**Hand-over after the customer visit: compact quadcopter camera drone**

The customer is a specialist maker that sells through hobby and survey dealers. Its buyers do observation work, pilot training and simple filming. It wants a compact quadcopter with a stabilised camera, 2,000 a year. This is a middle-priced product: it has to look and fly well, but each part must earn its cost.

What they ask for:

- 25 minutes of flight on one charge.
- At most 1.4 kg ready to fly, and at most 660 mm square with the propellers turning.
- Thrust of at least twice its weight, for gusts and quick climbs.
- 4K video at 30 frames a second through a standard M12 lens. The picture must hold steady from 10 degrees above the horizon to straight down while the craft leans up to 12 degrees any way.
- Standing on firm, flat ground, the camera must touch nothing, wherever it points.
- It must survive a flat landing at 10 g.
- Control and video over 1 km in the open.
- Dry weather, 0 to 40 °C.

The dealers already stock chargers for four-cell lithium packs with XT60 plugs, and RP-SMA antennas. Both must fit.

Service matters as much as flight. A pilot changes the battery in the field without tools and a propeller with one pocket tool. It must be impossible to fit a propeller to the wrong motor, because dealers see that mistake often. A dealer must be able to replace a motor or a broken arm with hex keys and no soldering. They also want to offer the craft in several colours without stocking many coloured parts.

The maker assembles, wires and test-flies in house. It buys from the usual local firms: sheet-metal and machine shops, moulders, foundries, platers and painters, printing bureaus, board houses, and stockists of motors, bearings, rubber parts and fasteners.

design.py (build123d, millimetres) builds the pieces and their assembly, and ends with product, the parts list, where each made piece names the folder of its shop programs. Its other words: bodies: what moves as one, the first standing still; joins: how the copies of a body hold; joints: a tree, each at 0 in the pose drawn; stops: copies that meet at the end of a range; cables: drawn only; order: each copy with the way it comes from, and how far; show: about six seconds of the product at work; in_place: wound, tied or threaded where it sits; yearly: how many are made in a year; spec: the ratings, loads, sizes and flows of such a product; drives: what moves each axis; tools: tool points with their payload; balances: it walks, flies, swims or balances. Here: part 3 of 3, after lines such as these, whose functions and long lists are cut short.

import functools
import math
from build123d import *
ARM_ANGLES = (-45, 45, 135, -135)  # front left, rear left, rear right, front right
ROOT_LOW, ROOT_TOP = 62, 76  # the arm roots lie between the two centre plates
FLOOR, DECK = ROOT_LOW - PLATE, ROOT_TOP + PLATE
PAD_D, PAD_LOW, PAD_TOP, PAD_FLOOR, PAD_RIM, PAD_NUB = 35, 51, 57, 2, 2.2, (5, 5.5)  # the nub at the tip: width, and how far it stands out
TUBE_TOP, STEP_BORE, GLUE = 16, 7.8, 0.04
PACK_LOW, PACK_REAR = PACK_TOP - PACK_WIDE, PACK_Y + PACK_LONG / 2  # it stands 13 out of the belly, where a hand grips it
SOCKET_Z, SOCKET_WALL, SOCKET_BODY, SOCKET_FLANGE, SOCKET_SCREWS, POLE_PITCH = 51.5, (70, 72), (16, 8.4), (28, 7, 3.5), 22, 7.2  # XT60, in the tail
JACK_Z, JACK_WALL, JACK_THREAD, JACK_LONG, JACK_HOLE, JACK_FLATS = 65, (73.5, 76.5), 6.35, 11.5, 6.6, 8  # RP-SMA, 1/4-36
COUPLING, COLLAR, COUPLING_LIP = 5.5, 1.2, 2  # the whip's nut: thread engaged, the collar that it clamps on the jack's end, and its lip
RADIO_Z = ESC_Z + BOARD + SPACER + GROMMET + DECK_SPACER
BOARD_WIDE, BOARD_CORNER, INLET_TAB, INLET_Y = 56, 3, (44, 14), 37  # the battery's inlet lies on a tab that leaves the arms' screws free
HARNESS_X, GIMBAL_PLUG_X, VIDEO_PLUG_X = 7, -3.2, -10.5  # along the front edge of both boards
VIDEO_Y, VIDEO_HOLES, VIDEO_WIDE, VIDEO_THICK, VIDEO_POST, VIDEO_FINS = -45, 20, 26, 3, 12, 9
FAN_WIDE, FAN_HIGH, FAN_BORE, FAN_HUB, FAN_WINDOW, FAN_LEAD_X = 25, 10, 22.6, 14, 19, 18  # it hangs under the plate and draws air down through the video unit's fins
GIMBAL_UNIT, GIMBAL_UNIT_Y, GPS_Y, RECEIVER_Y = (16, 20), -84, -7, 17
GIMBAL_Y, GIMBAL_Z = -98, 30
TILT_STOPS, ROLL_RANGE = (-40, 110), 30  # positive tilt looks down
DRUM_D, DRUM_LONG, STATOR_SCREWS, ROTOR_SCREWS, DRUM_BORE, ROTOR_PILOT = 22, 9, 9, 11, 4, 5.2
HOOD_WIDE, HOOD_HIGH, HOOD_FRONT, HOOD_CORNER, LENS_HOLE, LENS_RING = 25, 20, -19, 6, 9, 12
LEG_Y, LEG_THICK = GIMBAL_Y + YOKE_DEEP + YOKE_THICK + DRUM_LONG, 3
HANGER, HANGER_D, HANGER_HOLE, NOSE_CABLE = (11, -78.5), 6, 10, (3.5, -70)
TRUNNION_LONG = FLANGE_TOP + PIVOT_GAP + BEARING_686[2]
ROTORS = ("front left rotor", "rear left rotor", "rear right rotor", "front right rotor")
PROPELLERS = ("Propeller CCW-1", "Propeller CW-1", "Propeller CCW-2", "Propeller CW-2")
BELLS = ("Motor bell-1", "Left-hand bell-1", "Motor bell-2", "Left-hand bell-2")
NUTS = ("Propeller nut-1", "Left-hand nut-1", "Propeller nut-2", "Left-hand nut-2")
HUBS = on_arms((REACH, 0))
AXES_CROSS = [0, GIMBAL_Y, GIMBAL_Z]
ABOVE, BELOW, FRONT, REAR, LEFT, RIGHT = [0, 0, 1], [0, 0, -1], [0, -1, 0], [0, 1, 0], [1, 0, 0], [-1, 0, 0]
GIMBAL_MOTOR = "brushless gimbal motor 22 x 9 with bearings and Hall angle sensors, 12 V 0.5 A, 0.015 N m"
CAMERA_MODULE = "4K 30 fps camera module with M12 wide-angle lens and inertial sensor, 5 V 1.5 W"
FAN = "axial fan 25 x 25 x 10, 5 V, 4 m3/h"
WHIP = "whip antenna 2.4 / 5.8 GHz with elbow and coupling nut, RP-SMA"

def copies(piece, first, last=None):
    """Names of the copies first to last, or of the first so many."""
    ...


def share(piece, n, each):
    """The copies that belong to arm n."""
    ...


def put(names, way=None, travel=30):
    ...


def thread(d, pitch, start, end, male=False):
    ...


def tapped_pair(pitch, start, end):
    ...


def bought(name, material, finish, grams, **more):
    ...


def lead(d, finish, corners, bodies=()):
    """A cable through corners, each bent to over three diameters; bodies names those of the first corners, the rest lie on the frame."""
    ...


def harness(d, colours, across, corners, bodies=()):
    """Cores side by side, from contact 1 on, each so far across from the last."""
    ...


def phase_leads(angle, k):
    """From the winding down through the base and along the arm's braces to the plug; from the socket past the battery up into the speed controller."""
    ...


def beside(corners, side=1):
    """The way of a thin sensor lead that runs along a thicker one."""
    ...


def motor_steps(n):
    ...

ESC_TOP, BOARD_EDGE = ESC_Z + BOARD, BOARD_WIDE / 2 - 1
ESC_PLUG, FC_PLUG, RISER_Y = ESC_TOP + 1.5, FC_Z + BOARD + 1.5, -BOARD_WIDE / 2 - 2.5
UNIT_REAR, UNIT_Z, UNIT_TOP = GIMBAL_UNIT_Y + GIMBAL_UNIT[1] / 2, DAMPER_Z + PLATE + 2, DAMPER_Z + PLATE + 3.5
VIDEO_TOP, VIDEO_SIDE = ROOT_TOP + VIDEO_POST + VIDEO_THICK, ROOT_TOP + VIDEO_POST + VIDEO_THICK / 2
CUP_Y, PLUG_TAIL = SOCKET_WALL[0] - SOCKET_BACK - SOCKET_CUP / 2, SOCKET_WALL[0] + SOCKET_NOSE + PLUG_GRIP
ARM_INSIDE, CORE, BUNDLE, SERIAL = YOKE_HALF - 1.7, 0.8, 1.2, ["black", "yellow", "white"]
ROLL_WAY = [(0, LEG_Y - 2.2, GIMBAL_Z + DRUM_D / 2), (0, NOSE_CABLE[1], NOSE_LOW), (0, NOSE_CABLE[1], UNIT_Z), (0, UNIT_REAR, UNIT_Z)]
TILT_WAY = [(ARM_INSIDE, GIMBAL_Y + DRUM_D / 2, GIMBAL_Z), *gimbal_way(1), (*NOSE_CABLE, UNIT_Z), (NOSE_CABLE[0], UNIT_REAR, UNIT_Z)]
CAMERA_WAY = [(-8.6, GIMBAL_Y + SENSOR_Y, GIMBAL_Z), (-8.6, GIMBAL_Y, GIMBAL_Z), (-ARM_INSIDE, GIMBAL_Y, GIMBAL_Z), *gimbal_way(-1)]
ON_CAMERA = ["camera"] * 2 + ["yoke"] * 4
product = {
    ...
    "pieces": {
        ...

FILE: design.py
        "Battery strap": bought("hook-and-loop battery strap 15 x 200, rubber-faced", "nylon webbing", "black fabric", 3, flexible=True),
        "Battery plug": bought("XT60 plug, 60 A", "PA6", "black plastic", 3.5),
        "Battery socket": bought("XT60 panel socket with two M2.5 nuts in its flange, 60 A", "PA6", "black plastic", 5,
                                 threads=[thread(2.5, 0.45, (side * SOCKET_SCREWS / 2, 0, 0), (side * SOCKET_SCREWS / 2, 0, SOCKET_FLANGE[2])) for side in (1, -1)]),
        "Motor plug": bought("MR30 three-pole plug, 15 A", "PA6", "black plastic", 1.1),
        "Motor socket": bought("MR30 three-pole socket, 15 A", "PA6", "black plastic", 1.1),
        "Cable tie": bought("cable tie 1.8 x 70", "PA6", "black plastic", 0.1, flexible=True),
        "Navigation module": bought("GNSS receiver with patch aerial and compass, 5 V 0.2 W", "FR4", "#b8a888 plastic", 12),
        "Receiver": bought("2.4 GHz control receiver with ceramic aerial, 5 V 0.4 W", "FR4", "#20304a plastic", 1.5),
        "Gimbal controller": bought("two-axis brushless gimbal controller with inputs for inertial and angle sensors, 1 A a motor, 14.4 V 1 W", "FR4", "#20304a plastic", 4),
        "Video unit": bought("digital video recorder and transmitter with finned heat spreader and 0.6 A outlet for camera and fan, 14.4 V 4 W", "aluminium", "aluminium", 13),
        "Fan frame": bought(FAN, "pbt, glass-filled", "black plastic", 4.6),
        "Fan rotor": bought(FAN, "pbt, glass-filled, on a steel ring magnet", "dark grey plastic", 3.2),
        "Antenna jack": bought("RP-SMA bulkhead jack", "brass", "gold", 2.5, threads=[thread(JACK_THREAD, 0.706, (0, 0, 0), (0, 0, JACK_LONG), True)]),
        "Jack nut": bought("RP-SMA panel nut 1/4-36", "brass", "black nickel", 0.4, threads=[thread(JACK_THREAD, 0.706, (0, 0, 0), (0, 0, 2))]),
        "Antenna": bought(WHIP, "plastic", "#262628 plastic", 10.5),
        "Antenna nut": bought(WHIP, "brass", "black nickel", 1.5, threads=[thread(JACK_THREAD, 0.706, (0, 0, -COUPLING), (0, 0, COLLAR))]),
        "Gimbal stator": bought(GIMBAL_MOTOR, "aluminium", "black anodised", 6, threads=tapped_pair(STATOR_SCREWS, 0, 3.6)),
        "Gimbal rotor": bought(GIMBAL_MOTOR, "aluminium", "black anodised", 5, threads=tapped_pair(ROTOR_SCREWS, DRUM_LONG, DRUM_LONG - 3.3)),
        "Cable liner": bought(f"slit silicone sleeve 3.4 x 0.5, {TRUNNION_LONG:g} long, as a cable bush", "silicone", "white rubber", 0.05),
        "Camera module": bought(CAMERA_MODULE, "aluminium", "black anodised", 8),
        "Heat pad": bought("thermal gap pad 9 x 9 x 1, 3 W/mK", "silicone", "grey rubber", 0.2),
        "Lens": bought(CAMERA_MODULE, "glass", "clear", 0.2),
    },
    "bodies": {
        "frame": ["Upper plate-1"],
        **{name: [*(f"{piece}-{n}" for piece in ("Motor shaft", "Magnet ring", "Shim", "E-clip", "Lock washer")), *share("Motor bearing inner", n, 2), BELLS[n - 1], PROPELLERS[n - 1], NUTS[n - 1]]
           for n, name in enumerate(ROTORS, 1)},
        "yoke": ["Yoke-1", "Gimbal rotor-1", "Gimbal stator-2", "Pivot housing-1", "Pivot bearing outer-1", *copies("Drum cap", 2), *copies("Cable tie", 2), *copies("Drum screw", 3, 6), *copies("Rotor screw", 2)],
        "camera": ["Camera shell-1", "Camera back-1", "Camera module-1", "Lens-1", "Heat pad-1", "Trunnion-1", "Cable liner-1", "Pivot bearing inner-1", "Gimbal rotor-2", *copies("Rotor screw", 3, 4), *copies("Camera screw", 2)],
        "fan": ["Fan rotor-1"],
    },
    "joins": [
        # the inserts are knurled and melted in
        *([insert, f"Arm-{n}", "press"] for n in range(1, 5) for insert in share("Insert", n, 2) + share("Insert", 4 + n, 2)),
        *([name, "Hull-1", "press"] for name in copies("Hull bush", 4)),
        *([name, "Upper plate-1", "press"] for name in copies("Front post", 2) + copies("Rear post", 2) + copies("Board post", 4) + copies("Video post", 4)),
        *([name, f"Motor base-{n}", "press"] for n in range(1, 5) for name in share("Motor bearing outer", n, 2)),
        # the inner rings are a push fit: between collar and clip on the motor's shaft, free to float 0.5 on the trunnion
        *([name, f"Motor shaft-{n}", "press"] for n in range(1, 5) for name in share("Motor bearing inner", n, 2)),
        ["Pivot bearing inner-1", "Trunnion-1", "press"],
        *(join for n in range(1, 5) for join in ([f"Stator-{n}", f"Motor base-{n}", "glue"], [f"Magnet ring-{n}", BELLS[n - 1], "glue"], [f"Motor shaft-{n}", BELLS[n - 1], "press"],
                                                 [f"E-clip-{n}", f"Motor shaft-{n}", "snap"])),
        *([name, plate, "snap"] for name in copies("Damper", 4) for plate in ("Upper plate-1", "Damper plate-1")),
        # the plugs hold by their sprung contacts and are pulled by hand
        ["Battery plug-1", "Battery socket-1", "press"], *([f"Motor plug-{n}", f"Motor socket-{n}", "press"] for n in range(1, 5)),
        # pad and modules stick by double-sided tape, the sockets by a dab of silicone
        ["Battery pad-1", "Upper plate-1", "glue"], *([f"Motor socket-{n}", f"Arm-{n}", "glue"] for n in range(1, 5)),
        ["Navigation module-1", "Radio deck-1", "glue"], ["Receiver-1", "Radio deck-1", "glue"], ["Gimbal controller-1", "Damper plate-1", "glue"],
        ["Pivot bearing outer-1", "Pivot housing-1", "press"], ["Trunnion-1", "Camera shell-1", "press"], ["Cable liner-1", "Trunnion-1", "press"],
        *([name, "Yoke-1", "tie"] for name in copies("Cable tie", 2)),
        *([name, held, "tie"] for name in copies("Battery strap", 2) for held in ("Upper plate-1", "Battery-1")),
        ["Heat pad-1", "Camera module-1", "glue"],  # by its tacky face
        ["Lens-1", "Camera module-1", "glue"],  # the front glass comes fitted in the module
    ],
    "joints": [
        *({"name": name, "type": "hinge", "on": "frame", "moves": name, "at": [x, y, PAD_TOP + TUBE_TOP / 2], "axis": ABOVE} for name, (x, y) in zip(ROTORS, HUBS)),
        # standing, the camera has 18 under it when level, 9 at the worst tilt and 6.5 at full roll; its controller keeps 5 degrees off the tilt's stops
        {"name": "camera roll", "type": "hinge", "on": "frame", "moves": "yoke", "at": [0, LEG_Y - DRUM_LONG / 2, GIMBAL_Z], "axis": REAR, "range": [-ROLL_RANGE, ROLL_RANGE]},
        {"name": "camera tilt", "type": "hinge", "on": "yoke", "moves": "camera", "at": AXES_CROSS, "axis": LEFT, "range": list(TILT_STOPS)},
        {"name": "fan", "type": "hinge", "on": "frame", "moves": "fan", "at": [0, VIDEO_Y, ROOT_TOP - FAN_HIGH / 2], "axis": ABOVE},
    ],
    "stops": [{"joint": "camera tilt", "at": angle, "between": ["Camera shell-1", "Pivot housing-1"]} for angle in TILT_STOPS],
    # 580 KV gives 0.0165 N m an ampere. A rotor hovers at 4000 rpm with 0.055 N m; on a full pack it gives 10 N at 7200 rpm with 0.18 N m and 11.5 A; its bridge limits it to 14 A.
    # A gimbal motor has 24 ohms and gives 0.03 N m an ampere: 0.6 A from 14.4 V.
    "drives": [
        *({"joint": name, "by": [f"Stator-{n}", f"Magnet ring-{n}"], "rated": 0.12, "peak": 0.23, "speed": 43200} for n, name in enumerate(ROTORS, 1)),
        {"joint": "camera roll", "by": ["Gimbal stator-1", "Gimbal rotor-1"], "rated": 0.015, "peak": 0.018, "speed": 300},
        {"joint": "camera tilt", "by": ["Gimbal stator-2", "Gimbal rotor-2"], "rated": 0.015, "peak": 0.018, "speed": 300},
    ],
    "tools": [{"on": "Camera shell-1", "at": [0, GIMBAL_Y + HOOD_FRONT, GIMBAL_Z], "payload_kg": 0}],
    "balances": True,
    # Rails   14.4 V: pack, XT60, 14 AWG pair, speed controller; 10 to 12 A in a hover, 47 A at full thrust, 58 A with all four bridges at their limit.
    #         Three branches leave it, each by its own fuse and plug: flight controller 0.1 A (fuse 0.5 A), video 0.5 A (1 A), gimbal 1.5 A at most (2 A, two contacts a pole).
    #         5 V, 0.3 A: on the flight controller, for navigation module and receiver. 5 V, 0.6 A: from the video unit, for camera and fan. 3.3 V: on each board.
    # Rotors  one bridge each, by three 20 AWG leads and an MR30 plug in the arm; sensorless, braked electrically. A shunt under each bridge trips its driver at 14 A,
    #         and the current goes back to the flight controller on the two-way throttle line.
    # Gimbal  its controller rides on the damper plate. From each motor it has a three-core phase lead and a four-core lead of the angle sensors, from the camera
    #         a four-core lead of the inertial sensor, and from the flight controller a serial line. The harnesses end in JST SH plugs, which are not drawn
    # Camera  a bundle of 20 micro-coaxial cores carries 5 V and four MIPI lanes to the video unit. Its slim plug and the sensor lead's go end first through
    #         the trunnion, and the slit liner follows. The antenna's lead lies beside the boards and is plugged from above, once the hull is on.
    # Heat    the fan draws air from the nose and the flanks over the boards and through the video unit's fins, and blows it out at the belly.
    # Stop    the handset's arming switch, or loss of link, stops the bridges through the receiver. The XT60 at the tail is the main switch: it goes in last, with the craft on its feet.
    "cables": [
        *(cable for angle in ARM_ANGLES for k in range(3) for cable in phase_leads(angle, k)),
        *(lead(3.5, f"{colour} silicone", way) for x, pole in ((POLE_PITCH / 2, "red"), (-POLE_PITCH / 2, "black")) for colour, way in (
            ("black", [(x, PACK_REAR, PACK_LOW + 4), (x, PACK_REAR + 10, PACK_LOW + 4), (x, PLUG_TAIL - 6, SOCKET_Z - 22.5), (x, PLUG_TAIL + 12, SOCKET_Z - 22.5), (x, PLUG_TAIL + 12, SOCKET_Z), (x, PLUG_TAIL, SOCKET_Z)]),
            (pole, [(x, CUP_Y, SOCKET_Z + 2.1), (x, CUP_Y, ESC_TOP + 12), (x, INLET_Y, ESC_TOP + 12), (x, INLET_Y, ESC_TOP)]))),
        *harness(CORE, ["red", "red", "black", "black", *["white"] * 4], LEFT, [(HARNESS_X, -BOARD_EDGE, ESC_PLUG), (HARNESS_X, RISER_Y, ESC_PLUG), (HARNESS_X, RISER_Y, FC_PLUG), (HARNESS_X, -BOARD_EDGE, FC_PLUG)]),
        *harness(CORE, ["red", "black"], LEFT, [(VIDEO_PLUG_X, -BOARD_EDGE, ESC_PLUG), (VIDEO_PLUG_X, RISER_Y, ESC_PLUG), (VIDEO_PLUG_X, RISER_Y, VIDEO_TOP + 3), (VIDEO_PLUG_X, VIDEO_Y + 4, VIDEO_TOP + 3),
                                                 (VIDEO_PLUG_X, VIDEO_Y + 4, VIDEO_TOP)]),
        *harness(CORE, SERIAL, LEFT, [(VIDEO_PLUG_X, -BOARD_EDGE, FC_PLUG), (VIDEO_PLUG_X, VIDEO_Y - 2, FC_PLUG), (VIDEO_PLUG_X, VIDEO_Y - 2, VIDEO_TOP)]),
        *harness(CORE, ["red", "red", "black", "black"], LEFT, [(GIMBAL_PLUG_X, -BOARD_EDGE, ESC_PLUG), (GIMBAL_PLUG_X, RISER_Y, ESC_PLUG), (GIMBAL_PLUG_X, RISER_Y, UNIT_TOP + 3), (4, VIDEO_Y, UNIT_TOP + 3),
                                                                 (4, UNIT_REAR - 2, UNIT_TOP + 8), (4, UNIT_REAR - 2, UNIT_TOP)]),
        *harness(CORE, SERIAL, LEFT, [(GIMBAL_PLUG_X, -BOARD_EDGE, FC_PLUG), (GIMBAL_PLUG_X, RISER_Y - 2, FC_PLUG), (0, VIDEO_Y, UNIT_TOP + 9), (0, UNIT_REAR - 5, UNIT_TOP + 9), (0, UNIT_REAR - 5, UNIT_TOP)]),
        *harness(CORE, ["red", "yellow", "white", "green", "blue", "black"], REAR, [(BOARD_EDGE, 0, FC_PLUG), (BOARD_EDGE + 4.5, 0, FC_PLUG), (BOARD_EDGE + 4.5, 0, RADIO_Z + 4), (12.5, 0, RADIO_Z + 4)]),
        *harness(CORE, ["red", *SERIAL], RIGHT, [(HARNESS_X, BOARD_EDGE, FC_PLUG), (HARNESS_X, BOARD_EDGE + 5, FC_PLUG), (HARNESS_X, BOARD_EDGE + 5, RADIO_Z + 4), (HARNESS_X, RECEIVER_Y + 5.5, RADIO_Z + 4)]),
        *harness(CORE, ["red", "black"], REAR, [(FAN_WIDE / 2, VIDEO_Y, ROOT_TOP - FAN_HIGH + 1), (FAN_LEAD_X, VIDEO_Y, ROOT_TOP - FAN_HIGH + 1), (FAN_LEAD_X, VIDEO_Y, VIDEO_SIDE), (VIDEO_WIDE / 2, VIDEO_Y, VIDEO_SIDE)]),
        lead(1.1, "black plastic", [(0, JACK_WALL[0] - 5, JACK_Z), (0, CUP_Y + 3.6, JACK_Z), (0, CUP_Y + 3.6, DECK + 2.5), (12, CUP_Y + 1, DECK + 2.5), (BOARD_EDGE + 4.5, 31, DECK + 2.5),
                                    (BOARD_EDGE + 4.5, VIDEO_Y + 9, DECK + 2.5), (FAN_LEAD_X + 6, VIDEO_Y - 5, VIDEO_SIDE), (VIDEO_WIDE / 2, VIDEO_Y - 5, VIDEO_SIDE)]),
        lead(BUNDLE, "black plastic", ROLL_WAY), lead(CORE, "black plastic", [Vector(c) + (1, 0, 0) for c in ROLL_WAY]),
        lead(BUNDLE, "black plastic", TILT_WAY, ["yoke"] * 4), lead(CORE, "black plastic", beside(TILT_WAY), ["yoke"] * 4),
        lead(BUNDLE, "black plastic", [*CAMERA_WAY, (-NOSE_CABLE[0], NOSE_CABLE[1], VIDEO_TOP + 7), (-NOSE_CABLE[0], VIDEO_Y - 9, VIDEO_TOP + 7), (-NOSE_CABLE[0], VIDEO_Y - 9, VIDEO_TOP)], ON_CAMERA),
        lead(CORE, "black plastic", beside([*CAMERA_WAY, (-NOSE_CABLE[0], NOSE_CABLE[1], UNIT_Z), (-NOSE_CABLE[0], UNIT_REAR, UNIT_Z)]), ON_CAMERA),
    ],
    "order": [
        *(step for n in range(1, 5) for step in motor_steps(n)),
        # the straps hang open, down through lower plate and hull, until they close round the pack
        {"group": "upper plate", "steps": [put("Upper plate-1"), put(copies("Front post", 2) + copies("Rear post", 2) + copies("Board post", 4) + copies("Video post", 4), ABOVE),
                                           put("Battery pad-1", BELOW), {"put": copies("Battery strap", 2), "in_place": "threaded"}, put(copies("Damper", 4), ABOVE), put("Damper plate-1", ABOVE)]},
        {"group": "flight controller", "steps": [put("Flight controller-1"), put(copies("Grommet", 4), ABOVE), put(copies("Grommet sleeve", 4), ABOVE)]},
        {"group": "pivot", "steps": [put("Pivot housing-1"), put(["Pivot bearing outer-1", "Pivot bearing inner-1"], LEFT)]},
        {"group": "camera", "steps": [put("Camera shell-1"), put(["Gimbal stator-2", "Gimbal rotor-2"], LEFT), put(copies("Rotor screw", 3, 4), RIGHT, 40), put("Trunnion-1", RIGHT),
                                      put(["Camera module-1", "Lens-1"], REAR, 40), put("Cable liner-1", RIGHT), put("Heat pad-1", REAR), put("Camera back-1", REAR), put(copies("Camera screw", 2), REAR),
                                      put("@pivot", RIGHT)]},
        {"group": "gimbal", "steps": [put("Nose bracket-1"), put(["Gimbal stator-1", "Gimbal rotor-1"], FRONT, 50), put(copies("Drum screw", 2), REAR), put("Yoke-1", FRONT, 50), put(copies("Rotor screw", 2), FRONT, 50),
                                      put("@camera", FRONT, 50), put("Drum cap-1", LEFT), put(copies("Drum screw", 3, 4), LEFT), put("Drum cap-2", RIGHT), put(copies("Drum screw", 5, 6), RIGHT),
                                      {"put": copies("Cable tie", 2), "in_place": "tied"}]},
        {"group": "hull", "steps": [put("Hull-1"), put(copies("Hull bush", 4), BELOW), {"put": ["Antenna jack-1"], "path": [[0, -16, 0], [0, 0, 30]]}, put("Jack nut-1", REAR)]},
        put("@upper plate"), put("Video unit-1", ABOVE), put(copies("Video screw", 4), ABOVE), put(["Fan frame-1", "Fan rotor-1"], BELOW), put(copies("Fan screw", 2), BELOW),
        # the speed controller comes with all its leads soldered on: the motors' sockets drop through the plate's slots, the battery's hangs behind it
        put("Speed controller-1", ABOVE), put(copies("Spacer", 4), ABOVE), put("@flight controller", ABOVE), put(copies("Deck spacer", 4), ABOVE), put("Radio deck-1", ABOVE),
        put(copies("Stack screw", 4), ABOVE, 40), put(["Navigation module-1", "Receiver-1"], ABOVE),
        *(step for n in range(1, 5) for step in (put(f"@arm {n}", BELOW, 70), put(share("Arm screw", n, 2), ABOVE), put(f"@plugs {n}", BELOW))),
        put("Lower plate-1", BELOW, 70), put(copies("Arm screw", 9, 12), BELOW),
        put("@gimbal", BELOW, 40), put(copies("Hanger screw", 2), ABOVE), put("Gimbal controller-1", ABOVE),
        put("@hull", BELOW, 70), put(copies("Hull screw", 4), BELOW, 40), {"put": ["Battery socket-1"], "path": [[0, -28, 0], [0, 0, -30]]}, put(copies("Socket screw", 2), REAR),
        put(["Antenna-1", "Antenna nut-1"], REAR), put("Canopy-1", ABOVE, 70), put(copies("Canopy washer", 4), ABOVE, 40), put(copies("Canopy screw", 4), ABOVE, 40),
        put(list(PROPELLERS), ABOVE), put(copies("Lock washer", 4), ABOVE), put(list(NUTS), ABOVE),
        put("Battery-1", BELOW, 60), put("Battery plug-1", REAR),
    ],
    "show": [{"move": {**{name: (-1) ** k * 1080 * step for k, name in enumerate(ROTORS)}, "fan": 1080 * step, "camera tilt": tilt, "camera roll": roll}, "seconds": 1.2, "steady": True}
             for step, (tilt, roll) in enumerate(((45, 0), (90, 0), (10, 25), (-30, -25), (0, 0)), 1)],
    "spec": {"grams": 1175, "volts": 14.4, "watts": 155, "run_hours": 0.42,
             # full thrust, and the pack in a landing of 10 g
             "loads": [*({"on": f"Motor base-{n}", "newtons": 10, "way": ABOVE} for n in range(1, 5)), {"on": "Battery-1", "newtons": 30, "way": BELOW}]},
}
